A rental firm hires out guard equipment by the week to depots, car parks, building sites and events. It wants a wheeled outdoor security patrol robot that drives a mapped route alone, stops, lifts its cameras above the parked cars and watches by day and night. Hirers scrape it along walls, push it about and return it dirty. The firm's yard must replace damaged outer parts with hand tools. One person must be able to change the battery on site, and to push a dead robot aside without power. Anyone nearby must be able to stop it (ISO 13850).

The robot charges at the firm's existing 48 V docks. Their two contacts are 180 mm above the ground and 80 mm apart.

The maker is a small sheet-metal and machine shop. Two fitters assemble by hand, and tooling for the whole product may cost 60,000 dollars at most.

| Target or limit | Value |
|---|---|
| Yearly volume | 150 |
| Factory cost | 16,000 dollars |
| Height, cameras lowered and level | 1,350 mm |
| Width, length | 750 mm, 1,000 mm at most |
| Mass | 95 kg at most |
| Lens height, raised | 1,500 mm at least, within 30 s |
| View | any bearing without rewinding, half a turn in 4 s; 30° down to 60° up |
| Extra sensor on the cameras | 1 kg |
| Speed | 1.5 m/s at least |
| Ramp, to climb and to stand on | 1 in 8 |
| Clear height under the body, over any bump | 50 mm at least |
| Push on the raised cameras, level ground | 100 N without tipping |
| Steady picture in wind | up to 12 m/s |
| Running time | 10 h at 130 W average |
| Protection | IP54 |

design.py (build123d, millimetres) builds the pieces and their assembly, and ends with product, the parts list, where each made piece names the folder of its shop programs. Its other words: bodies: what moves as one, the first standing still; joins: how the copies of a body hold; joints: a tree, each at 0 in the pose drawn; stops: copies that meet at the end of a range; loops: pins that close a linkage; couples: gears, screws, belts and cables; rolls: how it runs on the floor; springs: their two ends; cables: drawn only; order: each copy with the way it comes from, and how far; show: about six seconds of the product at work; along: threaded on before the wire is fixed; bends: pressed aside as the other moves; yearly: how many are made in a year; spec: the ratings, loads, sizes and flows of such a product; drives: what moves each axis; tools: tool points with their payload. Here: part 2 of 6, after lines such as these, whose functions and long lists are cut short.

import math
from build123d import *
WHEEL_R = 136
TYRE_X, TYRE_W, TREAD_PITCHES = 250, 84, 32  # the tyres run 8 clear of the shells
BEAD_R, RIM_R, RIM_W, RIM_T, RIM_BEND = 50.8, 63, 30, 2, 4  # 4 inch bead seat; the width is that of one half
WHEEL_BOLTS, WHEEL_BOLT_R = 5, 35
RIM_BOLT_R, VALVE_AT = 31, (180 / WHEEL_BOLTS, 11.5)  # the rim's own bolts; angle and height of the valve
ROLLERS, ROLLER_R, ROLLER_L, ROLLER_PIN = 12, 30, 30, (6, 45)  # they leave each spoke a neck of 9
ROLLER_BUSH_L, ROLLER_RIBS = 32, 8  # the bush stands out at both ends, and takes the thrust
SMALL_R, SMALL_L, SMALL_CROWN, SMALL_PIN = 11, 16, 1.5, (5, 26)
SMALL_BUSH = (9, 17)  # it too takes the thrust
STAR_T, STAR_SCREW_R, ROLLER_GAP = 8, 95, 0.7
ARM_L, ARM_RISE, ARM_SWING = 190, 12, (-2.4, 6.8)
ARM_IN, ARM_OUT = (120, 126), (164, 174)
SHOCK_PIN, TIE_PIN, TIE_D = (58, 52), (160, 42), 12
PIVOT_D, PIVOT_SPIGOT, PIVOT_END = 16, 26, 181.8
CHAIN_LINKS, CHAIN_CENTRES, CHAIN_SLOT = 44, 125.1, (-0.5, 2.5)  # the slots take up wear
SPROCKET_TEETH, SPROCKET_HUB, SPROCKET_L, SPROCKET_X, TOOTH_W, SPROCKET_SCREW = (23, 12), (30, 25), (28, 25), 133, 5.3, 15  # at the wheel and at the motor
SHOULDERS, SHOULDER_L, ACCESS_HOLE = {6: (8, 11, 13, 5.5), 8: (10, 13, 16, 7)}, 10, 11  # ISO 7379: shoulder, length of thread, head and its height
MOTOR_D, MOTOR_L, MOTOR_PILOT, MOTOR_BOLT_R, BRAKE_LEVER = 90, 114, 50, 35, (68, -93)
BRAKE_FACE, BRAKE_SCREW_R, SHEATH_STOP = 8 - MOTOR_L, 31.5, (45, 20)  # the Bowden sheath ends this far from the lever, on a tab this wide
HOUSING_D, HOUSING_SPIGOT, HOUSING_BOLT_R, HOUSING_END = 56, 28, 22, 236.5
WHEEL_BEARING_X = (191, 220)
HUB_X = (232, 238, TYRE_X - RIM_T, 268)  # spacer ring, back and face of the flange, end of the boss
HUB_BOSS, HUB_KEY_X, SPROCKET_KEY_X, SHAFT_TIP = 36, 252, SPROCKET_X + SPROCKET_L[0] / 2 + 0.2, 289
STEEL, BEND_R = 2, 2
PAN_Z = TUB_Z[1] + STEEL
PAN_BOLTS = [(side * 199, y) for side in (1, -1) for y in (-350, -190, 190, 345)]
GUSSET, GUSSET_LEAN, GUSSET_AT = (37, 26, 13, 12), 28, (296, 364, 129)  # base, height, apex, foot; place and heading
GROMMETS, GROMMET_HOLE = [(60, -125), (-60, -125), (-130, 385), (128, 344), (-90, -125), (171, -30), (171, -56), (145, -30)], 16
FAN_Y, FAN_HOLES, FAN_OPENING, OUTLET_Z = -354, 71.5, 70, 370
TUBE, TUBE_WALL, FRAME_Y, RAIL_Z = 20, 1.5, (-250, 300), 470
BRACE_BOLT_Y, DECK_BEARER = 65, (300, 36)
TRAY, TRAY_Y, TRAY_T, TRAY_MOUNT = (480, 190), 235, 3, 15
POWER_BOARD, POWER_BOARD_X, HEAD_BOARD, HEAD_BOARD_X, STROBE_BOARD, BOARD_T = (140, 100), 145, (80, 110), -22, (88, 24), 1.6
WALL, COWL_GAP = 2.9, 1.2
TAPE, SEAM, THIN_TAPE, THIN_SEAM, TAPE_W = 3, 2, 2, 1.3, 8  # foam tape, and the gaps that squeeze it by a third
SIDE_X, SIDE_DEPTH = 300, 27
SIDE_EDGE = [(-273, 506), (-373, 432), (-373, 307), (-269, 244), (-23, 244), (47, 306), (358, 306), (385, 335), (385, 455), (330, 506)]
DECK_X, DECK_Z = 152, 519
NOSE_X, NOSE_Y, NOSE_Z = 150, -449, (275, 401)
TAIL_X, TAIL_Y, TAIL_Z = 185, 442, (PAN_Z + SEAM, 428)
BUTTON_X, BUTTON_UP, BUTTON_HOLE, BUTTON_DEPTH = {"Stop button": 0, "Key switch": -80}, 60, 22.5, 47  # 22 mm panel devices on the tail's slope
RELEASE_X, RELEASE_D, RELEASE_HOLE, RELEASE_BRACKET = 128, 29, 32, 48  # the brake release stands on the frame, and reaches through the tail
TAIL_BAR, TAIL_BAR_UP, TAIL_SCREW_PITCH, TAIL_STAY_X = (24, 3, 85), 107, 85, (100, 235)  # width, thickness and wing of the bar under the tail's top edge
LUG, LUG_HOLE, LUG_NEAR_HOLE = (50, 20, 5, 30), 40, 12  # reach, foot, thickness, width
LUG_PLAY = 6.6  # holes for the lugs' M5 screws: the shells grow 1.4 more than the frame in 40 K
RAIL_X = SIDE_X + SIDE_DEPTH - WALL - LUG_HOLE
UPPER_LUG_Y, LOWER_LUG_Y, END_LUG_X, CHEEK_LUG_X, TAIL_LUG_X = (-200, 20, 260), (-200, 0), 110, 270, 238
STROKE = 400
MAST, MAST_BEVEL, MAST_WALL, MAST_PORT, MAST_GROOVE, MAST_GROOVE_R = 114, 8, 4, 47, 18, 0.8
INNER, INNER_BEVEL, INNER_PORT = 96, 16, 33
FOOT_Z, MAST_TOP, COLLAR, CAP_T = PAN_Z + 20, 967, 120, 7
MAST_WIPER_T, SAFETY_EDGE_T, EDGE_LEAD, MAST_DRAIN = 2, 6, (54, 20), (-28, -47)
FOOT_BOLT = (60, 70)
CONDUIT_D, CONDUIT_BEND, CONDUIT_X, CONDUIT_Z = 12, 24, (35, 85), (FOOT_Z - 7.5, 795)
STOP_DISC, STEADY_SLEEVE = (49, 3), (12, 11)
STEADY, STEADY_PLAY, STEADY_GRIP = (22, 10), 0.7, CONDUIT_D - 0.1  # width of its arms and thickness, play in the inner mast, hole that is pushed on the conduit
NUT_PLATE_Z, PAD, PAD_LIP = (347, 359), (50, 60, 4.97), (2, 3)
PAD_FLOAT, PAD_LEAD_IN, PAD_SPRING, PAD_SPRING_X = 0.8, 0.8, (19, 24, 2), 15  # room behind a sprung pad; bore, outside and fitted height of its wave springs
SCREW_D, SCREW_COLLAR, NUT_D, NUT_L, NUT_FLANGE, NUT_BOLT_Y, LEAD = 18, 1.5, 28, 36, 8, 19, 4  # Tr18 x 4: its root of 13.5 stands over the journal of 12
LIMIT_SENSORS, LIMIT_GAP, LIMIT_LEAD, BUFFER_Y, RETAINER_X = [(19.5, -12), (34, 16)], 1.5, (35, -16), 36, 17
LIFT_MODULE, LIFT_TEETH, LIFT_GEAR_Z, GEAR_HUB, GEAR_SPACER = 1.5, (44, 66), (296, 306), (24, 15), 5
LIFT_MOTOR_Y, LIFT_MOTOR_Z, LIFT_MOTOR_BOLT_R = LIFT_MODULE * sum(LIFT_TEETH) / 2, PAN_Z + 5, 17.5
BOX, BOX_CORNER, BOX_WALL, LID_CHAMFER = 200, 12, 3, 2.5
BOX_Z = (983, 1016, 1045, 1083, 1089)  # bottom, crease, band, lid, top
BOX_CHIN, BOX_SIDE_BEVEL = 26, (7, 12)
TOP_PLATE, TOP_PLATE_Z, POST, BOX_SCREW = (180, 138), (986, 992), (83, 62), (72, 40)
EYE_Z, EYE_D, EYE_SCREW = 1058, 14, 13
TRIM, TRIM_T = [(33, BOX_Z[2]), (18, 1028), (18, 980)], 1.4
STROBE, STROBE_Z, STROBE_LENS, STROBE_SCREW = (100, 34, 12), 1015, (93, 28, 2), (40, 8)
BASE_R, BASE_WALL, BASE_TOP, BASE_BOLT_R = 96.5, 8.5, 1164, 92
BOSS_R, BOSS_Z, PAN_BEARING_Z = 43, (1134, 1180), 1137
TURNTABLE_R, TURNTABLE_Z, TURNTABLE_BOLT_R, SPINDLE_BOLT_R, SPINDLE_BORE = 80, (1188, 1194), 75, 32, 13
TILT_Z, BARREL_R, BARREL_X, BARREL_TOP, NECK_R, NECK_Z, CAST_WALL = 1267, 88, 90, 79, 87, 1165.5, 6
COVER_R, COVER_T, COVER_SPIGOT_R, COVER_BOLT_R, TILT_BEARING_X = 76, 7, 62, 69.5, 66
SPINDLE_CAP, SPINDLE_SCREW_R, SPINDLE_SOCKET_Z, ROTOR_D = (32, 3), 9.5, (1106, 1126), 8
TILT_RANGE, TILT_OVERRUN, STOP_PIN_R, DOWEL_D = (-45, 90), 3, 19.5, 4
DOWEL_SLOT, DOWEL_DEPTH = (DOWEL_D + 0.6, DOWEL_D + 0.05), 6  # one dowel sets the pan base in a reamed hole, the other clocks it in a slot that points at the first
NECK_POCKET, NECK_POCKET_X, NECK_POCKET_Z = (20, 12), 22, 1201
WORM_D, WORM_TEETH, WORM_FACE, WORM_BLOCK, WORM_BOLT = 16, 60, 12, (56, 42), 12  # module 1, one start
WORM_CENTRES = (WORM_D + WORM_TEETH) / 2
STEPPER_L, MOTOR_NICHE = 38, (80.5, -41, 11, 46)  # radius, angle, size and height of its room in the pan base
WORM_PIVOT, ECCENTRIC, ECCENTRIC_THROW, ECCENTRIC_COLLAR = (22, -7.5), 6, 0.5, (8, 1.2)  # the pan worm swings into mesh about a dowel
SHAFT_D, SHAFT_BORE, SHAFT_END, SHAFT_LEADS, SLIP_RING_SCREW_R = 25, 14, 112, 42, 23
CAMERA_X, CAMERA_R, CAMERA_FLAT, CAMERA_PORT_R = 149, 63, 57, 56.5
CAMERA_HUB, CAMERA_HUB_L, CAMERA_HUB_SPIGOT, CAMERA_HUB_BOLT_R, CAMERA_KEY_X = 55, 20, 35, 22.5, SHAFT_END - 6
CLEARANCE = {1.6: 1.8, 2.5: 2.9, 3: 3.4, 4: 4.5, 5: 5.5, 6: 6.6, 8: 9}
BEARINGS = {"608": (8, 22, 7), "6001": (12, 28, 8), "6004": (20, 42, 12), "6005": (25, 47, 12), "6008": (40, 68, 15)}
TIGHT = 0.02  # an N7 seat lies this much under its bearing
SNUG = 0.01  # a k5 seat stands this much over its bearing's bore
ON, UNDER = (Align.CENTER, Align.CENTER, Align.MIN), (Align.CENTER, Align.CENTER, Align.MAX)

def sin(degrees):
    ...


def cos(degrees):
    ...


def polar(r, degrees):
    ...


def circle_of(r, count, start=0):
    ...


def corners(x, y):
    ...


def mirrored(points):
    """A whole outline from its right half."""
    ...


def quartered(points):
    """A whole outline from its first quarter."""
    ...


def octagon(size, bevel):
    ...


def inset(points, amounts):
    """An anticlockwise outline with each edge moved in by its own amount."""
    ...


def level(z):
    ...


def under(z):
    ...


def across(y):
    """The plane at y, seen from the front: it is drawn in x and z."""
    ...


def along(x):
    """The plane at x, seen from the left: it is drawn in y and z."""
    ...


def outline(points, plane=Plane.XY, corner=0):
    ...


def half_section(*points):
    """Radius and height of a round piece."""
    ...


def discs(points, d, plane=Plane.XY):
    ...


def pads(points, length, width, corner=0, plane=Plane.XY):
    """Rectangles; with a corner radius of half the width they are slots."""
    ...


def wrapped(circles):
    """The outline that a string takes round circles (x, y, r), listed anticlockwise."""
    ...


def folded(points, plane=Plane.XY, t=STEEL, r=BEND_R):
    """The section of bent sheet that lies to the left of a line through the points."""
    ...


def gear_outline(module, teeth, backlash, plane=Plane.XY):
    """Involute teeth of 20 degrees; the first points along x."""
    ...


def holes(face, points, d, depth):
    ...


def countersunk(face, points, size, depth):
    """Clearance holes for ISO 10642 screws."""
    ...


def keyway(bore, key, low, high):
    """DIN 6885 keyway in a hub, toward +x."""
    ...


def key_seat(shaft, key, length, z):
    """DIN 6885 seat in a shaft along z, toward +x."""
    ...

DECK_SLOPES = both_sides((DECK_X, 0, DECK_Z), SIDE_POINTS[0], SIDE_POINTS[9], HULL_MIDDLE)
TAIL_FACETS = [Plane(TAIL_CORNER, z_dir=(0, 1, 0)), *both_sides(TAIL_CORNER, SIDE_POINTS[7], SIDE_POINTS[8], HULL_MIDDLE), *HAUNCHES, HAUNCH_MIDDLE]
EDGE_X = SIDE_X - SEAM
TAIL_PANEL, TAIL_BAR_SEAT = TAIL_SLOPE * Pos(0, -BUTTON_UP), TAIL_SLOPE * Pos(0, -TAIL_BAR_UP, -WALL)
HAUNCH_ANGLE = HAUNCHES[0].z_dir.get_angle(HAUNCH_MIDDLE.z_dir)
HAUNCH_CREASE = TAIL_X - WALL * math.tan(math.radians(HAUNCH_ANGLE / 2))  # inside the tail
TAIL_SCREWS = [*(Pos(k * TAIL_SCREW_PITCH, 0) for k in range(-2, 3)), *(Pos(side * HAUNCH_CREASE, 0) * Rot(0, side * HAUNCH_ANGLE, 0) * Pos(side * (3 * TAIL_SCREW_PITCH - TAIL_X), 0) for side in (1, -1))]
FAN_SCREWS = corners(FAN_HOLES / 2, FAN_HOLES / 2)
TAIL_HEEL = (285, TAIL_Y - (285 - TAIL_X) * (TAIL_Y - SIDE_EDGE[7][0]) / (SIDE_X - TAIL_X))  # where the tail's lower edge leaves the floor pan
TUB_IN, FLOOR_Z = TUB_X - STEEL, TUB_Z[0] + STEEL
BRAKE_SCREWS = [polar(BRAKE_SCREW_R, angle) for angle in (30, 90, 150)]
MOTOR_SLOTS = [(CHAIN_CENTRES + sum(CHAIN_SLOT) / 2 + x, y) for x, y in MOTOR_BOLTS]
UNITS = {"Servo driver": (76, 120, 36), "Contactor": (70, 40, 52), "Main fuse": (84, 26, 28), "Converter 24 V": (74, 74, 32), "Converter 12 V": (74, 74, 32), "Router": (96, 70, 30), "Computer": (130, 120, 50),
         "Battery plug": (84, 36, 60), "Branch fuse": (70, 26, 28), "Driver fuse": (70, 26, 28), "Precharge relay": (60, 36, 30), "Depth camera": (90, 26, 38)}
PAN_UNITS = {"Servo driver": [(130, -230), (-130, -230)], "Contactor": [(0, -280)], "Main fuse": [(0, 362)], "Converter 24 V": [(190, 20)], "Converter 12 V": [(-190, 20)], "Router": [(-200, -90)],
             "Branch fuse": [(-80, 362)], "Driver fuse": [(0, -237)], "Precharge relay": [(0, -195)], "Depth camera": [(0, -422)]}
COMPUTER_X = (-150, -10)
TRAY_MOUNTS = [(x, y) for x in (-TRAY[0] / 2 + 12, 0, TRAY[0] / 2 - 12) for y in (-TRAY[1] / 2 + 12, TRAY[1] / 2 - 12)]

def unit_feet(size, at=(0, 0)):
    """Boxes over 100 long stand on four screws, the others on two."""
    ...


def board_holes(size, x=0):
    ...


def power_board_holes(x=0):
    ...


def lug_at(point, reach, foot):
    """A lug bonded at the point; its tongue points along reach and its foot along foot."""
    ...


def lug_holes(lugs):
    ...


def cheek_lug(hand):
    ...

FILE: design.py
def tail_lug(hand):
    """Its screw lies outside the tub, between the tub's flange and the rear wheel."""
    corner, share = TAIL_FACETS[1 + (hand < 0)], (TAIL_LUG_X - TAIL_X) / (SIDE_X - TAIL_X)
    return lug_at(Vector(hand * TAIL_LUG_X, TAIL_Y + share * (SIDE_EDGE[7][0] - TAIL_Y), PAN_Z) - corner.z_dir * WALL, -corner.z_dir, (0, 0, 1))


NOSE_LUGS = [*(lug_at((x, NOSE_Y + WALL, PAN_Z), (0, 1, 0), (0, 0, 1)) for x in (END_LUG_X, -END_LUG_X)), cheek_lug(1), cheek_lug(-1)]
TAIL_LUGS = [tail_lug(1), tail_lug(-1)]
DECK_NORMAL = DECK_SLOPES[0].z_dir
DECK_BOLT_X = DECK_X + ((DECK_Z - RAIL_Z) * DECK_NORMAL.Z - WALL - LUG_HOLE) / DECK_NORMAL.X
PAN_WING = EDGE_X + SIDE_DEPTH - 3  # it reaches into the side shells where they hang below it
PAN_EDGE = mirrored([(NOSE_X - 1, NOSE_Y + 5), (EDGE_X, -368.5), (EDGE_X, -364), (PAN_WING, -304), (PAN_WING, 23), (EDGE_X, 43), (EDGE_X, GUSSET_AT[1]), TAIL_HEEL, (TAIL_X, TAIL_Y)])
NOSE_SCREWS = [lug * Pos(reach, 0) for lug, reach in zip(NOSE_LUGS, (LUG_NEAR_HOLE, LUG_NEAR_HOLE, LUG_HOLE, LUG_HOLE))]  # the middle two lie ahead of the front beam


def make_floor_pan():
    with BuildPart() as pan:
        extrude(outline(PAN_EDGE, corner=3), STEEL)
        top = level(STEEL)
        extrude(wrapped([(0, 0, 56), (0, LIFT_MOTOR_Y, 38)]), STEEL, mode=Mode.SUBTRACT)  # the lift gears pass here
        holes(top, corners(*FOOT_BOLT), CLEARANCE[8], STEEL)
        holes(top, PAN_BOLTS, 8.75, STEEL)  # for M6 clinch nuts
        holes(top, GROMMETS, GROMMET_HOLE, STEEL)
        holes(top, [MAST_DRAIN], 12, STEEL)
        lugs = [tuple(at.position)[:2] for at in NOSE_SCREWS + lug_holes(TAIL_LUGS)]
        holes(top, lugs + [(side * RAIL_X, y) for side in (1, -1) for y in LOWER_LUG_Y], LUG_PLAY, STEEL)
        feet = [foot for name, places in PAN_UNITS.items() for at in places for foot in unit_feet(UNITS[name], at)]
        holes(top, feet + [(x, y + TRAY_Y) for x, y in TRAY_MOUNTS], CLEARANCE[4], STEEL)
        holes(top, [(0, FAN_Y)], FAN_OPENING, STEEL)  # filtered air comes in here
        holes(top, [(x, y + FAN_Y) for x, y in FAN_SCREWS], CLEARANCE[5], STEEL)
    return pan.part


def make_splash_gusset(hand=1):  # closes the corner between floor pan, side shell and tail
    base, height, apex, foot = GUSSET
    slope = Plane((0, 0, 0), (1, 0, 0), (0, -cos(GUSSET_LEAN), -sin(GUSSET_LEAN)))
    with BuildPart() as gusset:
        extrude(folded([polar(height, 90 + GUSSET_LEAN), (0, 0), (foot, 0)], Plane.YZ), base)
        for end, tip in ((0, apex - 1), (base, apex + 1)):
            extrude(outline([(end, 4), (tip, height), (end, height)], slope), -STEEL, mode=Mode.SUBTRACT)
        if hand < 0:
            mirror(about=Plane.YZ, mode=Mode.REPLACE)
    return gusset.part


def frame_tube(length):
    with BuildSketch(level(-length / 2)) as section:
        RectangleRounded(TUBE, TUBE, 2)
        RectangleRounded(TUBE - 2 * TUBE_WALL, TUBE - 2 * TUBE_WALL, 2 - TUBE_WALL, mode=Mode.SUBTRACT)
    return section.sketch


def screw_ways(face, points):
    """The head goes in through this wall of a tube, and bears on the far one."""
    holes(face, points, LUG_PLAY, TUBE)
    holes(face, points, 10.5, TUBE / 2)


POST_L, RAIL_L, CROSS_L = RAIL_Z - TUBE / 2 - PAN_Z, FRAME_Y[1] - FRAME_Y[0] + TUBE, 2 * RAIL_X - TUBE


def make_frame_post():
    with BuildPart() as post:
        extrude(frame_tube(POST_L), POST_L)
        holes(along(TUBE / 2), [(0, 0)], 4.5, TUBE)  # vent for welding
    return post.part


def make_frame_rail():
    middle = sum(FRAME_Y) / 2
    with BuildPart() as rail:
        extrude(frame_tube(RAIL_L), RAIL_L)
        screw_ways(along(TUBE / 2), [(0, y - middle) for y in UPPER_LUG_Y])
        screw_ways(Plane((-TUBE / 2, 0, 0), (0, 1, 0), (-1, 0, 0)), [(0, middle - y) for y in (BRACE_BOLT_Y, -BRACE_BOLT_Y)])
    return rail.part


def make_frame_cross_tube():
    with BuildPart() as tube:
        extrude(frame_tube(CROSS_L), CROSS_L)
        screw_ways(along(TUBE / 2), [(0, DECK_BOLT_X), (0, -DECK_BOLT_X)])
    return tube.part


def make_tail_bar():
    """It follows the tail's three upper facets. Seven screws draw the tail down on it, and so squeeze the tape on the deck's end: by 0.4 at least, midway between them."""
    width, t, wing = TAIL_BAR
    tip = (HAUNCH_CREASE + wing * cos(HAUNCH_ANGLE), -wing * sin(HAUNCH_ANGLE))
    with BuildPart() as bar:
        extrude(folded(mirrored([tip, (HAUNCH_CREASE, 0)]), Plane.XZ, t, t), width / 2, both=True)
        for at in TAIL_SCREWS:
            holes(Plane(at), [(0, 0)], 6.4, t)  # for M5 clinch nuts
    return bar.part


def make_tail_stay(x):
    """It stands on edge between the frame's rear cross tube and the tail bar."""
    width, t, _ = TAIL_BAR
    fall = math.tan(math.radians(HAUNCH_ANGLE)) * (x + t / 2 - HAUNCH_CREASE) + t / cos(HAUNCH_ANGLE) if x > TAIL_X else t
    seat = [tuple((TAIL_BAR_SEAT * Pos(0, way * (width / 2 - 2), -fall)).position)[1:] for way in (1, -1)]
    root = [(FRAME_Y[1] + TUBE / 2, RAIL_Z + way * (TUBE / 2 - 2)) for way in (1, -1)]
    with BuildPart() as stay:
        extrude(outline(seat + root), t)
    return stay.part


def make_release_bracket():
    """It laps the back of the tail bar, and takes the pull on the brake release to the frame."""
    width, t, _ = TAIL_BAR
    low, high = RELEASE_BRACKET / 2, BUTTON_UP - TAIL_BAR_UP - width / 2
    with BuildPart() as bracket:
        extrude(pads([(0, (low + high) / 2)], RELEASE_BRACKET, low - high, 4), -t)
        holes(level(0), [(0, 0)], BUTTON_HOLE, t)
    return bracket.part


def make_mast_brace():
    """One from each side is pushed against two bevels of the mast, whatever size the extrusion has, and screwed down."""
    half, start = BRACE_BOLT_Y + 20, MAST / 2 - 20
    with BuildPart() as brace:
        extrude(folded([(-half, 20), (-half, 0), (half, 0), (half, 20)], along(start), TRAY_T, TRAY_T), RAIL_X + 10 - start)
        extrude(outline(octagon(MAST + 3, MAST_BEVEL + 3)), TRAY_T, mode=Mode.SUBTRACT)
        extrude(pads([(RAIL_X, BRACE_BOLT_Y), (RAIL_X, -BRACE_BOLT_Y)], CLEARANCE[5] + 2, CLEARANCE[5], CLEARANCE[5] / 2), TRAY_T, mode=Mode.SUBTRACT)
        extrude(pads([(165, 0)], 150, 100, 20), TRAY_T, mode=Mode.SUBTRACT)
        holes(level(TRAY_T), [(RAIL_X - 2, side * UPPER_LUG_Y[1]) for side in (1, -1)], 14, TRAY_T)  # room for a shell screw
    return brace.part


def make_electronics_tray():
    with BuildPart() as tray:
        extrude(pads([(0, 0)], *TRAY, 8), TRAY_T)
        holes(level(TRAY_T), TRAY_MOUNTS + [foot for x in COMPUTER_X for foot in unit_feet(UNITS["Computer"], (x, 0))], CLEARANCE[4], TRAY_T)
        holes(level(TRAY_T), power_board_holes(POWER_BOARD_X), 4.2, TRAY_T)  # for M3 clinch standoffs
    return tray.part


def bare_board(size, points, hole=3.2):
    with BuildPart() as board:
        extrude(pads([(0, 0)], *size, 3), BOARD_T)
        holes(level(BOARD_T), points, hole, BOARD_T)
    return board.part


def make_power_board():
    return bare_board(POWER_BOARD, power_board_holes())


def make_head_board():
    return bare_board(HEAD_BOARD, board_holes(HEAD_BOARD))


def make_strobe_board():
    return bare_board(STROBE_BOARD, corners(*STROBE_SCREW), 2.7)


# ---------------------------------------------------------------- Swing arms and wheels

HOUSING_BOLTS = circle_of(HOUSING_BOLT_R, 4, 45)
ARM_GAP = ARM_OUT[0] - ARM_IN[1]
RIM_BOLTS, VALVE = circle_of(RIM_BOLT_R, WHEEL_BOLTS, 180 / WHEEL_BOLTS), Rot(0, 0, VALVE_AT[0]) * Pos(0, 0, VALVE_AT[1])


def make_arm_plate():
    t = ARM_OUT[1] - ARM_OUT[0]
    with BuildPart() as plate:
        extrude(wrapped([(0, 0, 33), (ARM_L, 0, 21), (*TIE_PIN, 12), (*SHOCK_PIN, 13)]), t)
        holes(level(t), [(0, 0)], HOUSING_SPIGOT, t)
        holes(level(t), [(ARM_L, 0)], PIVOT_SPIGOT, t)
        holes(level(t), [*HOUSING_BOLTS, SHOCK_PIN, TIE_PIN], CLEARANCE[6], t)
        extrude(wrapped([(88, 8, 17), (132, 10, 12), (126, 32, 10)]), t, mode=Mode.SUBTRACT)  # window and hole bare the motor's screws
        holes(level(t), MOTOR_SLOTS[:1], 10, t)
    return plate.part


def make_motor_plate():
    t, middle, travel = ARM_IN[1] - ARM_IN[0], CHAIN_CENTRES + sum(CHAIN_SLOT) / 2, CHAIN_SLOT[1] - CHAIN_SLOT[0]
    with BuildPart() as plate:
        extrude(wrapped([(middle, 0, MOTOR_D / 2), (ARM_L, 0, 21), (*TIE_PIN, 12), (*SHOCK_PIN, 13)]), t)
        holes(level(t), [(ARM_L, 0)], PIVOT_SPIGOT, t)
        holes(level(t), [SHOCK_PIN, TIE_PIN], CLEARANCE[6], t)
        extrude(pads([(middle, 0)], MOTOR_PILOT + 0.4 + travel, MOTOR_PILOT + 0.4, MOTOR_PILOT / 2 + 0.2), t, mode=Mode.SUBTRACT)  # slots set the chain's slack
        extrude(pads([Pos(middle, 0) * Rot(0, 0, -135) * Pos(MOTOR_D / 2, 0)], MOTOR_D, 18), t, mode=Mode.SUBTRACT)  # the motor drops out here with its sprocket
        extrude(pads(MOTOR_SLOTS, CLEARANCE[5] + travel, CLEARANCE[5], CLEARANCE[5] / 2), t, mode=Mode.SUBTRACT)
    return plate.part


def make_sheath_stop(hand=1):
    """Screwed to the back of the brake, it holds the Bowden cable's adjuster in line with the release lever."""
    (reach, width), (y, z) = SHEATH_STOP, BRAKE_LEVER
    back, low, high = BRAKE_FACE - STEEL, y - width / 2, y + width / 2
    with BuildPart() as stop:
        extrude(folded([(-8, back), (reach + STEEL, back), (reach + STEEL, z + width / 2)], Plane.XZ), high, both=True)
        extrude(outline([(-8, 4), (reach - 7, 4), (reach - 7, low), (reach + 5, low), (reach + 5, high), (26, high), (-8, 40)], level(back)), 30, mode=Mode.INTERSECT)
        holes(level(BRAKE_FACE), [(0, 0)], MOTOR_D - 39, STEEL)  # round the encoder
        holes(level(BRAKE_FACE), BRAKE_SCREWS[:2], CLEARANCE[4], STEEL)
        holes(along(reach + STEEL), [BRAKE_LEVER], CLEARANCE[6], STEEL)
        if hand < 0:
            mirror(about=Plane.YZ, mode=Mode.REPLACE)
    return stop.part


def make_pivot_tube():
    low, high, r, bore = ARM_IN[0], PIVOT_END, PIVOT_SPIGOT / 2 - 0.025, PIVOT_D / 2 + 1
    with BuildPart() as tube:
        revolve(half_section((bore + 0.5, low), (r - 0.5, low), (r, low + 0.5), (r, ARM_IN[1]), (16, ARM_IN[1]), (16, ARM_OUT[0]), (r, ARM_OUT[0]), (r, high - 0.5), (r - 0.5, high),
                             (bore + 0.5, high), (bore, high - 0.5), (bore, low + 0.5)), Axis.Z)
    return tube.part


def cross_shaft(bar, journal, shoulder, thread):
    """A shaft from wall to wall of the tub, with a journal and the seat of a shoulder screw at each end."""
    r = journal / 2 - 0.03
    with BuildPart() as shaft:
        end = [(bar / 2, shoulder), (r, shoulder), (r, TUB_IN - 0.5), (r - 0.5, TUB_IN), (0, TUB_IN)]
        revolve(half_section(*((x, -z) for x, z in reversed(end)), *end), Axis.Z)
        for face in (level(TUB_IN), under(-TUB_IN)):
            holes(face, [(0, 0)], thread, SHOULDER_L + SHOULDERS[thread][1] + 2)
            holes(face, [(0, 0)], SHOULDERS[thread][0], SHOULDER_L - STEEL + 1)
    return shaft.part


def make_pivot_shaft():
    return cross_shaft(20, PIVOT_D, ARM_IN[0] - 1.2, 8)


def make_shock_rod():
    return cross_shaft(16, TIE_D, ARM_IN[1], 6)


def make_arm_tie():
    r = TIE_D / 2 - 0.03
    with BuildPart() as tie:
        revolve(half_section((0, 0), (r - 0.5, 0), (r, 0.5), (r, ARM_GAP - 0.5), (r - 0.5, ARM_GAP), (0, ARM_GAP)), Axis.Z)
        for face in (level(ARM_GAP), under(0)):
            holes(face, [(0, 0)], 6, 15)
    return tie.part


def make_bearing_housing():
    r, seat, spigot, clip = HOUSING_D / 2, (BEARINGS["6004"][1] - TIGHT) / 2, HOUSING_SPIGOT / 2 - 0.025, HUB_X[0]
    with BuildPart() as housing:
        revolve(half_section((11, ARM_OUT[1] - 6), (spigot - 0.5, ARM_OUT[1] - 6), (spigot, ARM_OUT[1] - 5.5), (spigot, ARM_OUT[1]), (r - 0.5, ARM_OUT[1]), (r, ARM_OUT[1] + 0.5), (r, HOUSING_END - 1), (r - 1, HOUSING_END),
                             (seat + 0.5, HOUSING_END), (seat, HOUSING_END - 0.5), (seat, clip + 1.85), (22.25, clip + 1.85), (22.25, clip), (seat, clip),  # DIN 472 groove
                             (seat, WHEEL_BEARING_X[0]), (17, WHEEL_BEARING_X[0]), (17, WHEEL_BEARING_X[0] - 3), (11, WHEEL_BEARING_X[0] - 3)), Axis.Z)
        holes(under(ARM_OUT[1]), HOUSING_BOLTS, 6, 13.5)
    return housing.part


def make_wheel_shaft(driven=True):
    inner, outer, end = WHEEL_BEARING_X[0] + 12, WHEEL_BEARING_X[1], HUB_X[3] - 1
    start, step, seat = SPROCKET_X + 0.4, SPROCKET_X + SPROCKET_L[0], (BEARINGS["6004"][0] + SNUG) / 2
    back = [(0, start), (7.48, start), (7.98, start + 0.5), (7.98, step), (9.5, step), (seat, step + 0.5)] if driven else [(0, inner - 14), (9.5, inner - 14), (seat, inner - 13.5)]
    with BuildPart() as shaft:
        revolve(half_section(*back, (seat, inner), (12.5, inner), (12.5, outer), (seat, outer), (seat, HUB_X[0]), (9.98, HUB_X[0] + 1), (9.98, end - 0.5), (9.48, end),
                             (6.9, end), (6.9, end + 3), (8, end + 3), (8, SHAFT_TIP - 1), (7, SHAFT_TIP), (0, SHAFT_TIP)), Axis.Z)  # M16 x 1.5
        key_seat(20, 6, 20, HUB_KEY_X)
        if driven:
            key_seat(16, 5, 25, SPROCKET_KEY_X)
            holes(under(start), [(0, 0)], 6, 15)
    return shaft.part


def make_wheel_hub():
    back, face, end = HUB_X[1:]
    boss = HUB_BOSS / 2 - 0.05
    with BuildPart() as hub:
        revolve(half_section((10.5, back), (41.5, back), (42, back + 0.5), (42, face - 0.5), (41.5, face), (boss, face), (boss, end - 1), (boss - 1, end), (10.5, end), (10, end - 0.5), (10, back + 0.5)), Axis.Z)
        holes(level(face), circle_of(WHEEL_BOLT_R, WHEEL_BOLTS), 6, face - back)
        holes(level(face), RIM_BOLTS, 10.5, face - back)  # room for the heads of the rim's bolts
        keyway(20, 6, back, end)
    return hub.part


def make_side_baffle():
    """It rides with the wheel, and keeps fingers and stones out of the slot in the tub."""
    with BuildPart() as baffle:
        extrude(pads([(0, 8)], 88, 106, 40), 2)
        holes(level(2), [(0, 0)], HOUSING_D + 0.2, 2)
    return baffle.part


RIM_SECTION = [(HUB_BOSS / 2 + 0.1, 0), (BEAD_R - 1, 0), (BEAD_R, RIM_W - 4), (RIM_R, RIM_W + 1)]


def make_rim_half():
    with BuildPart() as rim:
        revolve(folded(RIM_SECTION, Plane.XZ, RIM_T, RIM_BEND), Axis.Z)
        holes(level(RIM_T), circle_of(WHEEL_BOLT_R, WHEEL_BOLTS), CLEARANCE[6], RIM_T)
        holes(level(RIM_T), RIM_BOLTS, CLEARANCE[5], RIM_T)  # they hold the tyre's pressure when the wheel is off
        holes(Plane(VALVE * along(BEAD_R + 1).location), [(0, 0)], 9, 6)
    return rim.part

def zigzag_groove(middle, floor):
    """One of the grooves that run round the tread."""
    steps = [(0, -3.5), (0.2, -3.5), (0.5, 3.5), (0.7, 3.5)]
    rings = [[(*polar(r, 360 * (k + part) / TREAD_PITCHES), middle + swing + edge) for r, edge in ((floor, -1.6), (WHEEL_R + 3, -1.6), (WHEEL_R + 3, 1.6), (floor, 1.6))] for k in range(TREAD_PITCHES) for part, swing in steps]
    halves = [half for a, b in zip(rings, [*rings[1:], rings[0]]) for k in range(4) for half in ((a[k - 1], a[k], b[k]), (a[k - 1], b[k], b[k - 1]))]
    return Solid(Shell([Face(Wire.make_polygon(half)) for half in halves])).fix().clean()


def make_tyre():
    half, bead = TYRE_W / 2, [(RIM_R + 0.3, RIM_W + 0.9), (BEAD_R + 2.5, RIM_W - 3.2), (BEAD_R - 0.4, RIM_W - 7), (BEAD_R - 0.7, RIM_W - 14)]
    with BuildPart() as tyre:
        with BuildSketch(Plane.XZ):
            with BuildLine():
                ThreePointArc((WHEEL_R - 14, -half + 6), (WHEEL_R, 0), (WHEEL_R - 14, half - 6))
                ThreePointArc((WHEEL_R - 25, -half + 10), (WHEEL_R - 11, 0), (WHEEL_R - 25, half - 10))
                for side in (1, -1):
                    Polyline((WHEEL_R - 14, side * (half - 6)), (WHEEL_R - 24, side * (half - 1)), (WHEEL_R - 26, side * (half - 2)))
                    ThreePointArc((WHEEL_R - 26, side * (half - 2)), (94, side * half), (bead[0][0], side * bead[0][1]))
                    Polyline(*((r, side * z) for r, z in bead), (BEAD_R + 10, side * (RIM_W - 9)))
                    ThreePointArc((BEAD_R + 10, side * (RIM_W - 9)), (92, side * (half - 6)), (WHEEL_R - 25, side * (half - 10)))
            make_face()
        revolve(axis=Axis.Z)
        add([zigzag_groove(middle, WHEEL_R - depth) for middle, depth in ((-19, 7.5), (0, 4), (19, 7.5))], rotation=(0, 0, 2), mode=Mode.SUBTRACT)
        with Locations(*[Rot(0, 0, 360 * (k + 0.5) / TREAD_PITCHES) * Pos(WHEEL_R - 14, 0, side * (half - 6)) * Rot(0, -side * 52, 0) for k in range(TREAD_PITCHES) for side in (1, -1)]):
            Box(8, 10, 15, mode=Mode.SUBTRACT)  # shoulder notches
    return tyre.part


ROLLER_AXIS, SMALL_AXIS, ROLLER_STEP = WHEEL_R - ROLLER_R, WHEEL_R - SMALL_R, 360 / ROLLERS
STAR_SCREWS = circle_of(STAR_SCREW_R, ROLLERS, ROLLER_STEP / 2)  # one clamps each spoke, next to its pins
LARGE_PLACES = [Rot(0, 0, ROLLER_STEP * k) * Pos(ROLLER_AXIS, 0) for k in range(ROLLERS)]
SMALL_PLACES = [Rot(0, 0, ROLLER_STEP * (k + 0.5)) * Pos(SMALL_AXIS, 0) for k in range(ROLLERS)]


def pin_slots(places, d, length):
    return pads(places, d + 0.05, length + 3.2, 2.3)


def make_star_plate(tapped=False):
    """The pins lie in slots in the face z = 0; the plate's thickness lies below."""
    large, small = LARGE_PLACES, SMALL_PLACES
    with BuildPart() as star:
        extrude(discs([(0, 0)], 2 * WHEEL_R - 10), -STAR_T)
        extrude(pads([at * Pos(10, 0) for at in large], 2 * ROLLER_R + 22, ROLLER_BUSH_L + 0.4, 3.5), -STAR_T, mode=Mode.SUBTRACT)
        extrude(pads([at * Pos(10, 0) for at in small], 2 * SMALL_R + 22, SMALL_L + 2 * ROLLER_GAP, 3.5), -STAR_T, mode=Mode.SUBTRACT)
        for places, (d, length) in ((large, ROLLER_PIN), (small, SMALL_PIN)):
            extrude(pin_slots(places, d, length), -d / 2, mode=Mode.SUBTRACT)
        holes(level(0), [(0, 0)], HUB_BOSS, STAR_T)
        holes(level(0), circle_of(WHEEL_BOLT_R, WHEEL_BOLTS), CLEARANCE[6], STAR_T)
        holes(level(0), STAR_SCREWS, 5 if tapped else CLEARANCE[5], STAR_T)
    return star.part


def roller_crown(radius, z):
    """The radius at which a roller follows the wheel's round outline."""
    return radius - WHEEL_R + math.sqrt(WHEEL_R**2 - z**2)


def roller_hollow():
    """One of the large roller's two cored ends; ribs carry the tread along its whole length."""
    half = ROLLER_L / 2
    with BuildPart() as hollow:
        revolve(half_section((8.5, 2.5), (ROLLER_R - 6.5, 2.5), (ROLLER_R - 6, half), (8, half)), Axis.Z)
        for k in range(ROLLER_RIBS // 2):
            extrude(outline(mirrored([(1.8, 0), (1.5, half + 1)]), Plane.XZ.rotated((0, 0, 360 * (k + 0.5) / ROLLER_RIBS))), ROLLER_R, both=True, mode=Mode.SUBTRACT)
    return hollow.part


def make_large_roller():
    half, hollow = ROLLER_L / 2, roller_hollow()
    edge = roller_crown(ROLLER_R, half - 1)
    with BuildPart() as roller:
        with BuildSketch(Plane.XZ):
            with BuildLine():
                ThreePointArc((edge, 1 - half), (ROLLER_R, 0), (edge, half - 1))
                Polyline((edge, half - 1), (edge - 1, half), (3.9, half), (3.9, -half), (edge - 1, -half), (edge, 1 - half))
            make_face()
            with Locations(*[(roller_crown(ROLLER_R, z) - 0.2, z) for z in (ROLLER_L * k / 10 for k in (-3, -1, 1, 3))]):
                Circle(1.1, mode=Mode.SUBTRACT)
        revolve(axis=Axis.Z)
        add([hollow, hollow.rotate(Axis.X, 180)], mode=Mode.SUBTRACT)
    return roller.part


def make_small_roller():
    half, bore = SMALL_L / 2, SMALL_BUSH[0] / 2 - 0.1
    with BuildPart() as roller:
        with BuildSketch(Plane.XZ):
            with BuildLine():
                ThreePointArc((SMALL_R - SMALL_CROWN, -half), (SMALL_R, 0), (SMALL_R - SMALL_CROWN, half))
                Polyline((SMALL_R - SMALL_CROWN, half), (bore, half), (bore, -half), (SMALL_R - SMALL_CROWN, -half))
            make_face()
        revolve(axis=Axis.Z)
    return roller.part


# ---------------------------------------------------------------- Mast

MAST_L, INNER_L = MAST_TOP - FOOT_Z, TOP_PLATE_Z[0] - NUT_PLATE_Z[1]
NUT_Z = NUT_PLATE_Z[0] - NUT_FLANGE
SCREW_TOP = NUT_Z + NUT_L + STROKE
LIFT_MOTOR_BOLTS = [(x, y + LIFT_MOTOR_Y) for x, y in circle_of(LIFT_MOTOR_BOLT_R, 4, 45)]


def mast_section(size, bevel, port, grooves=()):
    """A square extrusion with an open screw port in each corner."""
    with BuildSketch() as section:
        add(outline(octagon(size, bevel)))
        add(outline(octagon(size - 2 * MAST_WALL, size - 2 * MAST_WALL - 2 * port + 8), corner=2), mode=Mode.SUBTRACT)
        with PolarLocations(port * math.sqrt(2), 4, 45):
            Circle(2.1, mode=Mode.SUBTRACT)
            Rectangle(8, 2.2, align=(Align.MAX, Align.CENTER), mode=Mode.SUBTRACT)
        for at in quartered([(size / 2, y) for y in grooves]):
            with Locations(at):
                Circle(MAST_GROOVE_R, mode=Mode.SUBTRACT)
    return section.sketch


def make_outer_mast():
    with BuildPart() as mast:
        extrude(mast_section(MAST, MAST_BEVEL, MAST_PORT, (-MAST_GROOVE, MAST_GROOVE)), MAST_L)
        for face in (level(MAST_L), under(0)):
            holes(face, corners(MAST_PORT, MAST_PORT), 5, 18)
    return mast.part


def make_inner_mast():
    with BuildPart() as mast:
        extrude(mast_section(INNER, INNER_BEVEL, INNER_PORT), INNER_L)
        for face in (level(INNER_L), under(0)):
            holes(face, corners(INNER_PORT, INNER_PORT), 5, 18)
    return mast.part


PAD_SPRINGS = [(side * PAD_SPRING_X, PAD[0] / 2) for side in (1, -1)]


def make_guide_pad(sprung=False):
    """Each solid pad faces a sprung one, which presses with 140 N and follows the extrusions' size, bow and twist, and the wear, by 0.8 either way.
    The eight drag with 170 N, and the mast stands without play up to 22 N m."""
    length, width, t = PAD
    back, lip = t - PAD_FLOAT * sprung, PAD_LIP[1] - 0.2 * sprung
    with BuildPart() as pad:
        extrude(outline([(-lip, 0), (length, 0), (length, back), (0, back), (0, t + PAD_LIP[0]), (-lip, t + PAD_LIP[0])], Plane.YZ), width / 2, both=True)
        chamfer(pad.edges().group_by(Axis.Z)[0], PAD_LEAD_IN)
        if sprung:
            holes(level(t), PAD_SPRINGS, PAD_SPRING[1] + 0.5, PAD_SPRING[2])
    return pad.part


CAP_LIP_R, PLATE_LIP_R = MAST / 2 - MAST_WALL - 2, INNER / 2 + 2


def lip_pockets(radius, z):
    """Room for the lips of four guide pads, 10 long about that radius."""
    return pads([Rot(0, 0, 90 * k) * Pos(radius, 0) for k in range(4)], 10, PAD[1] + 0.3, 1.6, level(z))


def make_mast_cap():
    with BuildPart() as cap:
        extrude(outline(octagon(MAST, MAST_BEVEL)), CAP_T)
        extrude(outline(octagon(INNER + 2, INNER_BEVEL), corner=4), CAP_T, mode=Mode.SUBTRACT)
        extrude(lip_pockets(CAP_LIP_R, 0), PAD_LIP[1], mode=Mode.SUBTRACT)
        countersunk(level(CAP_T), corners(MAST_PORT, MAST_PORT), 5, CAP_T)
    return cap.part


def make_mast_wiper():
    """Its lip is drawn 0.5 into the inner mast, and sheds rain and grit over the cap."""
    with BuildPart() as wiper:
        extrude(outline(octagon(MAST, MAST_BEVEL)), MAST_WIPER_T)
        extrude(outline(octagon(INNER - 1, INNER_BEVEL - 0.3)), MAST_WIPER_T, mode=Mode.SUBTRACT)
        holes(level(MAST_WIPER_T), corners(MAST_PORT, MAST_PORT), 11.5, MAST_WIPER_T)
    return wiper.part


def conduit_groove():
    return pads([(CONDUIT_X[0] + 24, 0)], 56, CONDUIT_D + 0.2, CONDUIT_D / 2 + 0.1, level(FOOT_Z - PAN_Z))


def make_mast_foot():
    t, x, y = FOOT_Z - PAN_Z, FOOT_BOLT[0] + 12, FOOT_BOLT[1] + 12
    with BuildPart() as foot:
        extrude(outline(mirrored([(x, -y), (x, y), (34, LIFT_MOTOR_Y + 42)]), corner=10), t)  # it shuts the floor pan's opening all round
        holes(level(t), [MAST_DRAIN], 6, t)  # into the tub
        holes(level(t), [(0, 0)], 22, t)
        holes(level(t), [(0, 0)], BEARINGS["6001"][1] - TIGHT, 2 * BEARINGS["6001"][2])
        holes(level(t), [(0, LIFT_MOTOR_Y)], 25.1, t)
        holes(level(t), [(0, LIFT_MOTOR_Y)], 44, FOOT_Z - LIFT_MOTOR_Z)
        holes(level(t), LIFT_MOTOR_BOLTS, CLEARANCE[4], t)
        holes(level(t), corners(*FOOT_BOLT), CLEARANCE[8], t)
        holes(level(t), [(RETAINER_X, 0), (-RETAINER_X, 0), (0, BUFFER_Y), (0, -BUFFER_Y)], 4, 14)
        countersunk(under(0), corners(MAST_PORT, MAST_PORT), 5, t)
        extrude(conduit_groove(), CONDUIT_Z[0] - CONDUIT_D / 2 - FOOT_Z, mode=Mode.SUBTRACT)
    return foot.part


def make_cable_conduit():
    """It carries the mast cable past the nut plate at every height of the lift."""
    with BuildPart() as conduit:
        with BuildLine(Plane.XZ) as path:
            FilletPolyline((CONDUIT_X[1], CONDUIT_Z[0]), (CONDUIT_X[0], CONDUIT_Z[0]), (CONDUIT_X[0], CONDUIT_Z[1]), radius=CONDUIT_BEND)
        with BuildSketch(along(CONDUIT_X[1]).shift_origin((CONDUIT_X[1], 0, CONDUIT_Z[0]))):
            Circle(CONDUIT_D / 2)
            Circle(CONDUIT_D / 2 - 1, mode=Mode.SUBTRACT)
        sweep(path=path.line)
    return conduit.part


def make_nut_plate():
    t = NUT_PLATE_Z[1] - NUT_PLATE_Z[0]
    with BuildPart() as plate:
        extrude(outline(octagon(INNER - 0.4, INNER_BEVEL)), t)
        extrude(lip_pockets(PLATE_LIP_R, t), -PAD_LIP[1], mode=Mode.SUBTRACT)
        holes(level(t), [(0, 0)], NUT_D + 0.2, t)
        holes(level(t), [(CONDUIT_X[0], 0)], CONDUIT_D + 2, t)
        holes(level(t), [LIMIT_LEAD], 5.5, t)
        holes(level(t), corners(INNER_PORT, INNER_PORT), CLEARANCE[5], t)
        holes(level(t), [(0, NUT_BOLT_Y), (0, -NUT_BOLT_Y)], 5, t)
        holes(level(t), LIMIT_SENSORS, 8, t)  # M8 x 1
    return plate.part


def make_stop_disc():
    d, t = STOP_DISC
    with BuildPart() as disc:
        extrude(discs([(0, 0)], d), t)
        holes(level(t), [(0, 0)], CLEARANCE[6], t)
    return disc.part


def make_screw_steady():
    """It slides in the inner mast, and holds the tops of lead screw and conduit at every height: the conduit stays 4.5 from the stop disc. The sensors' leads pass between its arms."""
    reach, half, t = INNER / 2 - MAST_WALL - STEADY_PLAY, STEADY[0] / 2, STEADY[1]
    with BuildPart() as steady:
        extrude(outline(quartered([(reach, -half), (reach, half), (half, half)]), corner=4), t)
        holes(level(t), [(0, 0)], STEADY_SLEEVE[0] + 0.5, t)
        holes(level(t), [(CONDUIT_X[0], 0)], STEADY_GRIP, t)
    return steady.part


def make_lift_gear():
    d, length = GEAR_HUB
    with BuildPart() as gear:
        extrude(gear_outline(LIFT_MODULE, LIFT_TEETH[1], 0.1), LIFT_GEAR_Z[1] - LIFT_GEAR_Z[0])
        extrude(discs([(0, 0)], d), length)
        holes(under(0), [(0, 0)], 12, length)
        keyway(12, 4, 0, length)
    return gear.part


def make_lift_pinion():
    low, high = LIFT_GEAR_Z
    with BuildPart() as pinion:
        extrude(gear_outline(LIFT_MODULE, LIFT_TEETH[0], 0.1), high - low)
        extrude(discs([(0, 0)], 20, level(high - low)), 7)
        holes(under(0), [(0, 0)], 8, high - low + 7)
        holes(along(10), [(0, high - low + 3.5)], 4, 10)
    return pinion.part


# ---------------------------------------------------------------- Camera box; heights count from its bottom

BOX_H = [z - BOX_Z[0] for z in BOX_Z]
PAN_GEARBOX = Pos(0, -WORM_CENTRES, BOX_Z[4] + WORM_BLOCK[1] / 2)
BASE_BOLTS, SLIP_RING_SCREWS, PAN_LEADS = circle_of(BASE_BOLT_R, 6, 30), circle_of(SLIP_RING_SCREW_R, 3, 90), (62, 10)
BASE_DOWELS = circle_of(BASE_BOLT_R, 2)
PAN_PIVOT, PAN_ECCENTRIC = (WORM_PIVOT[0], WORM_PIVOT[1] - WORM_CENTRES), (-WORM_PIVOT[0], WORM_PIVOT[1] - WORM_CENTRES)


def box_plan(depth, z):
    return pads([(0, 0)], BOX - 2 * depth, BOX - 2 * depth, BOX_CORNER - depth, level(z))


def box_body(depth):
    half, top = BOX / 2, BOX_H[2]
    with BuildPart() as body:
        extrude(box_plan(depth, depth), top - depth)
        for plane, (bevel, height) in ((Plane.YZ, (BOX_CHIN, BOX_H[1])), (Plane.XZ, BOX_SIDE_BEVEL)):
            edge = mirrored([(half - bevel, 0), (half + bevel, 2 * height), (half + bevel, top + 30)])
            extrude(outline(inset(edge, [depth] * len(edge)), plane), BOX, both=True, mode=Mode.INTERSECT)
    return body.part


def trim_block(less=0):
    with BuildPart() as block:
        edge = mirrored([(x, z - BOX_Z[0]) for x, z in reversed(TRIM)])
        extrude(outline(inset(edge, [less] * len(edge)), across(-BOX / 2 + BOX_CHIN + 8 - less)), 50)
    return block.part


def make_box_tub():
    recess = trim_block() - box_body(TRIM_T + 0.1)
    with BuildPart() as tub:
        add(box_body(0))
        add(box_body(BOX_WALL), mode=Mode.SUBTRACT)
        add([recess, recess.rotate(Axis.Z, 180)], mode=Mode.SUBTRACT)
        extrude(outline(octagon(INNER + 1, INNER_BEVEL)), BOX_WALL, mode=Mode.SUBTRACT)
        holes(level(BOX_WALL), corners(*BOX_SCREW), CLEARANCE[4], BOX_WALL)
        holes(level(BOX_WALL), [EDGE_LEAD], 6, BOX_WALL)
        holes(level(BOX_WALL), corners(*POST), 10.5, BOX_WALL)  # the posts' screws bear on the top plate
        extrude(pads([(0, STROBE_Z - BOX_Z[0])], STROBE[0] + 0.4, STROBE[1] + 0.4, 6.2, Plane.YZ), BOX, both=True, mode=Mode.SUBTRACT)
    return tub.part


def make_box_trim():
    with BuildPart() as trim:
        add(box_body(0))
        add(box_body(TRIM_T), mode=Mode.SUBTRACT)
        add(trim_block(0.2), mode=Mode.INTERSECT)
    return trim.part


def make_box_band():
    eye = EYE_Z - BOX_Z[0]
    with BuildPart() as band:
        extrude(box_plan(0, BOX_H[2]), BOX_H[3] - SEAM - BOX_H[2])
        extrude(box_plan(BOX_WALL + 0.3, BOX_H[2]), -4)  # tongue in the tub
        extrude(box_plan(BOX_WALL + 2.3, BOX_H[2] - 4), 7, mode=Mode.SUBTRACT)
        extrude(box_plan(BOX_WALL, BOX_H[2] + 3), BOX_H[3], mode=Mode.SUBTRACT)
        for k in range(4):
            wall = Plane(Rot(0, 0, 90 * k) * across(-BOX / 2).location)
            extrude(discs([(x, eye) for x in (-EYE_SCREW, EYE_SCREW)], 7, wall.offset(-BOX_WALL)), -7)  # camera bosses
            holes(Plane(wall.location * Rot(0, 180, 0)).offset(BOX_WALL + 7), [(x, eye) for x in (-EYE_SCREW, EYE_SCREW)], 2.2, 8)
            if k % 2 == 0:
                extrude(discs([(0, eye)], 24, wall), 1)  # bezel
            holes(wall.offset(1), [(0, eye)], EYE_D + 0.4, BOX_WALL + 1)
    return band.part


def make_strobe_housing():
    with BuildPart() as housing:
        extrude(pads([(0, 0)], STROBE[0], STROBE[1], 6), -STROBE[2])
        extrude(pads([(0, 0)], STROBE[0] + 6, STROBE[1] + 4, 8, level(-BOX_WALL - 1.1)), -2)  # bonding flange
        extrude(pads([(0, 0)], STROBE_LENS[0] + 0.4, STROBE_LENS[1] + 0.4, 4.2), -STROBE_LENS[2], mode=Mode.SUBTRACT)
        extrude(pads([(0, 0)], STROBE_BOARD[0] + 1.5, STROBE_BOARD[1] + 1, 3), -7, mode=Mode.SUBTRACT)
        holes(level(-7), corners(*STROBE_SCREW), 1.7, 5)
        extrude(pads([(0, 0)], 64, 18, 3), -STROBE[2], mode=Mode.SUBTRACT)  # room for the plug
    return housing.part


def make_strobe_lens():
    with BuildPart() as lens:
        extrude(pads([(0, 0)], *STROBE_LENS[:2], 4), STROBE_LENS[2])
        split(bisect_by=along(0.1))
    return lens.part


def make_mast_top_plate():
    t = TOP_PLATE_Z[1] - TOP_PLATE_Z[0]
    with BuildPart() as plate:
        extrude(pads([(0, 0)], *TOP_PLATE, 6), t)
        holes(level(t), corners(INNER_PORT, INNER_PORT), CLEARANCE[5], t)
        extrude(pads([(CONDUIT_X[0] + 1, 0)], 16, 48, 7), t, mode=Mode.SUBTRACT)  # cable way
        holes(level(t), [EDGE_LEAD], 12, t)
        holes(level(t), corners(*BOX_SCREW), 4, t)
        holes(level(t), board_holes(HEAD_BOARD, HEAD_BOARD_X), 3, t)
        holes(level(t), corners(*POST), CLEARANCE[5], t)
    return plate.part


def make_box_post():
    length = BOX_Z[3] - TOP_PLATE_Z[1]
    with BuildPart() as post:
        revolve(half_section((0, 0), (5.5, 0), (6, 0.5), (6, length - 0.5), (5.5, length), (0, length)), Axis.Z)
        for face in (level(length), under(0)):
            holes(face, [(0, 0)], 5, 14)
    return post.part


def make_box_lid():
    t = BOX_Z[4] - BOX_Z[3]
    with BuildPart() as lid:
        extrude(box_plan(0.5, 0), t)
        chamfer(lid.edges().group_by(Axis.Z)[-1], LID_CHAMFER)
        holes(level(t), [(0, 0)], 36, t)
        holes(level(t), [PAN_LEADS], 12, t)
        holes(level(t), SLIP_RING_SCREWS, 3, t)
        holes(level(t), [(x, -WORM_CENTRES) for x in (-WORM_BOLT, WORM_BOLT)], CLEARANCE[6], t)  # room to set the mesh
        holes(level(t), [PAN_PIVOT, *BASE_DOWELS], DOWEL_D, t)
        holes(level(t), [PAN_ECCENTRIC], ECCENTRIC, t)
        holes(level(t), [PAN_ECCENTRIC], *ECCENTRIC_COLLAR)
        holes(level(t), BASE_BOLTS, CLEARANCE[4], t)
        countersunk(level(t), corners(*POST), 5, t)
    return lid.part


# ---------------------------------------------------------------- Pan-tilt head

TILT_GEARBOX = Plane((0, 0, TILT_Z - WORM_CENTRES), (0, 1, 0), (1, 0, 0)).location
PAN_WHEEL_Z = BOX_Z[4] + WORM_BLOCK[1] / 2
SPINDLE_BOLTS, TURNTABLE_BOLTS, COVER_BOLTS = circle_of(SPINDLE_BOLT_R, 4, 45), circle_of(TURNTABLE_BOLT_R, 4, 45), circle_of(COVER_BOLT_R, 4, 45)
CAMERA_PORTS, CAMERA_HUB_BOLTS = circle_of(CAMERA_PORT_R, 4, 45), circle_of(CAMERA_HUB_BOLT_R, 4, 45)
CAMERA_SIDE = CAMERA_X - CAMERA_FLAT
TILT_KEY_SEATS = [(10, -0.5), *((20, side * (CAMERA_KEY_X + 5)) for side in (1, -1))]  # those at the ends run out: their keys go in after the hubs, from inside the housings
SPINDLE_SCREWS = circle_of(SPINDLE_SCREW_R, 4, 45)
STOP_ANGLE = math.degrees(math.acos((WORM_CENTRES - WORM_BLOCK[1] / 2 - DOWEL_D / 2) / STOP_PIN_R))  # from straight down, where a pin in the tilt wheel meets the worm housing
STOP_PINS = [polar(STOP_PIN_R, end + side * (STOP_ANGLE + TILT_OVERRUN) - 90) for side, end in zip((-1, 1), TILT_RANGE)]
BASE_H, BASE_BOSS, BASE_SEAT = BASE_TOP - BOX_Z[4], [z - BOX_Z[4] for z in BOSS_Z], PAN_BEARING_Z - BOX_Z[4]


def base_hollow():
    """The room inside the pan base, as cast, from the rim to the end of the boss."""
    inner, roof = BASE_R - BASE_WALL, BASE_H - 9
    return [(inner + 0.2, 0), (inner - 1, roof - 3), (inner - 4, roof), (BOSS_R + 3, roof), (BOSS_R, roof - 3), (BOSS_R - 1, BASE_BOSS[0])]


def motor_niche(low=0):
    """The cored room for the corner of the pan motor."""
    reach, angle, r, height = MOTOR_NICHE
    with BuildPart() as niche:
        with Locations((*polar(reach, angle), low)):
            Cone(r + (height - low) / 50, r, height - low, align=ON)
    return niche.part


def dowel_slot():
    return pads(BASE_DOWELS[1:], *DOWEL_SLOT, DOWEL_SLOT[1] / 2)


def make_pan_base():
    seat, top, clip = (BEARINGS["6008"][1] - TIGHT) / 2, BASE_BOSS[1], BASE_SEAT + 2 * BEARINGS["6008"][2]
    with BuildPart() as base:
        revolve(half_section(*base_hollow(), (30, BASE_BOSS[0]), (30, BASE_SEAT), (seat, BASE_SEAT), (seat, clip), (35.5, clip), (35.5, clip + 2.65), (seat, clip + 2.65),  # DIN 472 groove
                             (seat, top - 8), (36, top - 8), (36, top - 0.5), (36.5, top), (BOSS_R - 1, top), (BOSS_R, top - 1), (BOSS_R, BASE_H), (BASE_R - 2.5, BASE_H), (BASE_R, BASE_H - 2.5), (BASE_R, 0)), Axis.Z)
        add(motor_niche(), mode=Mode.SUBTRACT)
        holes(under(0), BASE_BOLTS, 4, 12)
        holes(under(0), BASE_DOWELS[:1], DOWEL_D, DOWEL_DEPTH)
        extrude(dowel_slot(), DOWEL_DEPTH, mode=Mode.SUBTRACT)
    return base.part


def make_pan_spindle():
    top, bearing, wheel, bore = TURNTABLE_Z[0], PAN_BEARING_Z + 2 * BEARINGS["6008"][2], PAN_WHEEL_Z - WORM_FACE / 2, SPINDLE_BORE / 2
    r, seat = (SHAFT_D + SNUG) / 2, (BEARINGS["6008"][0] + SNUG) / 2
    edge = [(bore, wheel + 0.5), (r - 0.5, wheel + 0.5), (r, wheel + 1), (r, PAN_BEARING_Z + 0.5),
            (19.5, PAN_BEARING_Z + 0.5), (seat, PAN_BEARING_Z + 1), (seat, bearing), (23.5, bearing), (23.5, bearing + 1), (25, bearing + 4), (25, top - 6), (40, top - 6), (40, top), (bore, top)]
    with BuildPart() as spindle:
        revolve(half_section(*((x, z - PAN_WHEEL_Z) for x, z in edge)), Axis.Z)
        key_seat(SHAFT_D, 6, 10, 0.5)
        holes(under(0.5 - WORM_FACE / 2), SPINDLE_SCREWS, 3, 10)
        countersunk(under(top - 6 - PAN_WHEEL_Z), SPINDLE_BOLTS, 5, 6)
    return spindle.part


def make_spindle_cap():
    """It passes the lid's hole, and four screws clamp worm wheel, spacer and bearings through it."""
    with BuildPart() as cap:
        extrude(discs([(0, 0)], SPINDLE_CAP[0]), SPINDLE_CAP[1])
        holes(level(SPINDLE_CAP[1]), [(0, 0)], ROTOR_D + 1, SPINDLE_CAP[1])
        holes(level(SPINDLE_CAP[1]), SPINDLE_SCREWS, CLEARANCE[3], SPINDLE_CAP[1])
    return cap.part


def make_pan_spacer():
    length, bore = PAN_BEARING_Z - PAN_WHEEL_Z - WORM_FACE / 2, SHAFT_D / 2 + 0.05
    with BuildPart() as spacer:
        revolve(half_section((bore, 0), (15.5, 0), (15.5, length - 4), (23.5, length - 4), (23.5, length), (bore, length)), Axis.Z)
    return spacer.part


def make_turntable():
    t = TURNTABLE_Z[1] - TURNTABLE_Z[0]
    with BuildPart() as table:
        extrude(discs([(0, 0)], 2 * TURNTABLE_R), t)
        holes(level(t), [(0, 0)], 12, t)
        holes(level(t), SPINDLE_BOLTS, 5, t)
        holes(level(t), TURNTABLE_BOLTS, CLEARANCE[5], t)
        countersunk(under(0), [(0, WORM_BOLT), (0, -WORM_BOLT)], 5, t)
    return table.part


def tee_outside(end=BARREL_X, low=NECK_Z):
    """The outside of the T-housing about the tilt axis: barrel, neck, flat crown with draft, rib and two pockets."""
    with BuildPart() as body:
        extrude(discs([(0, 0)], 2 * BARREL_R, Plane.YZ), end, both=True)
        extrude(outline([(0, BARREL_TOP + 0.7), (50, BARREL_TOP - 0.8), (50, 100), (-50, 100), (-50, BARREL_TOP - 0.8)], Plane.YZ), end, both=True, mode=Mode.SUBTRACT)
        extrude(discs([(0, 0)], 2 * NECK_R, level(low - TILT_Z)), TILT_Z - low)
        rib = [polar(BARREL_R - 1, 16), polar(BARREL_R + 2.5, 21), polar(BARREL_R + 2.5, 33), polar(BARREL_R + 2.5, 45), polar(BARREL_R + 2.5, 56), (38, BARREL_TOP + 1.8)]
        extrude(outline([*rib, (0, BARREL_TOP + 2.8), *((-y, z) for y, z in reversed(rib))], Plane.YZ), 3, both=True)
        extrude(pads([(x, NECK_POCKET_Z - TILT_Z) for x in (-NECK_POCKET_X, NECK_POCKET_X)], *NECK_POCKET, 2, across(-NECK_R + 13)), 16, taper=-2, mode=Mode.SUBTRACT)
        extrude(discs([(0, 0)], 2 * NECK_R - 9, level(low - TILT_Z)), TILT_Z - low)  # the pockets' floor
    return body.part
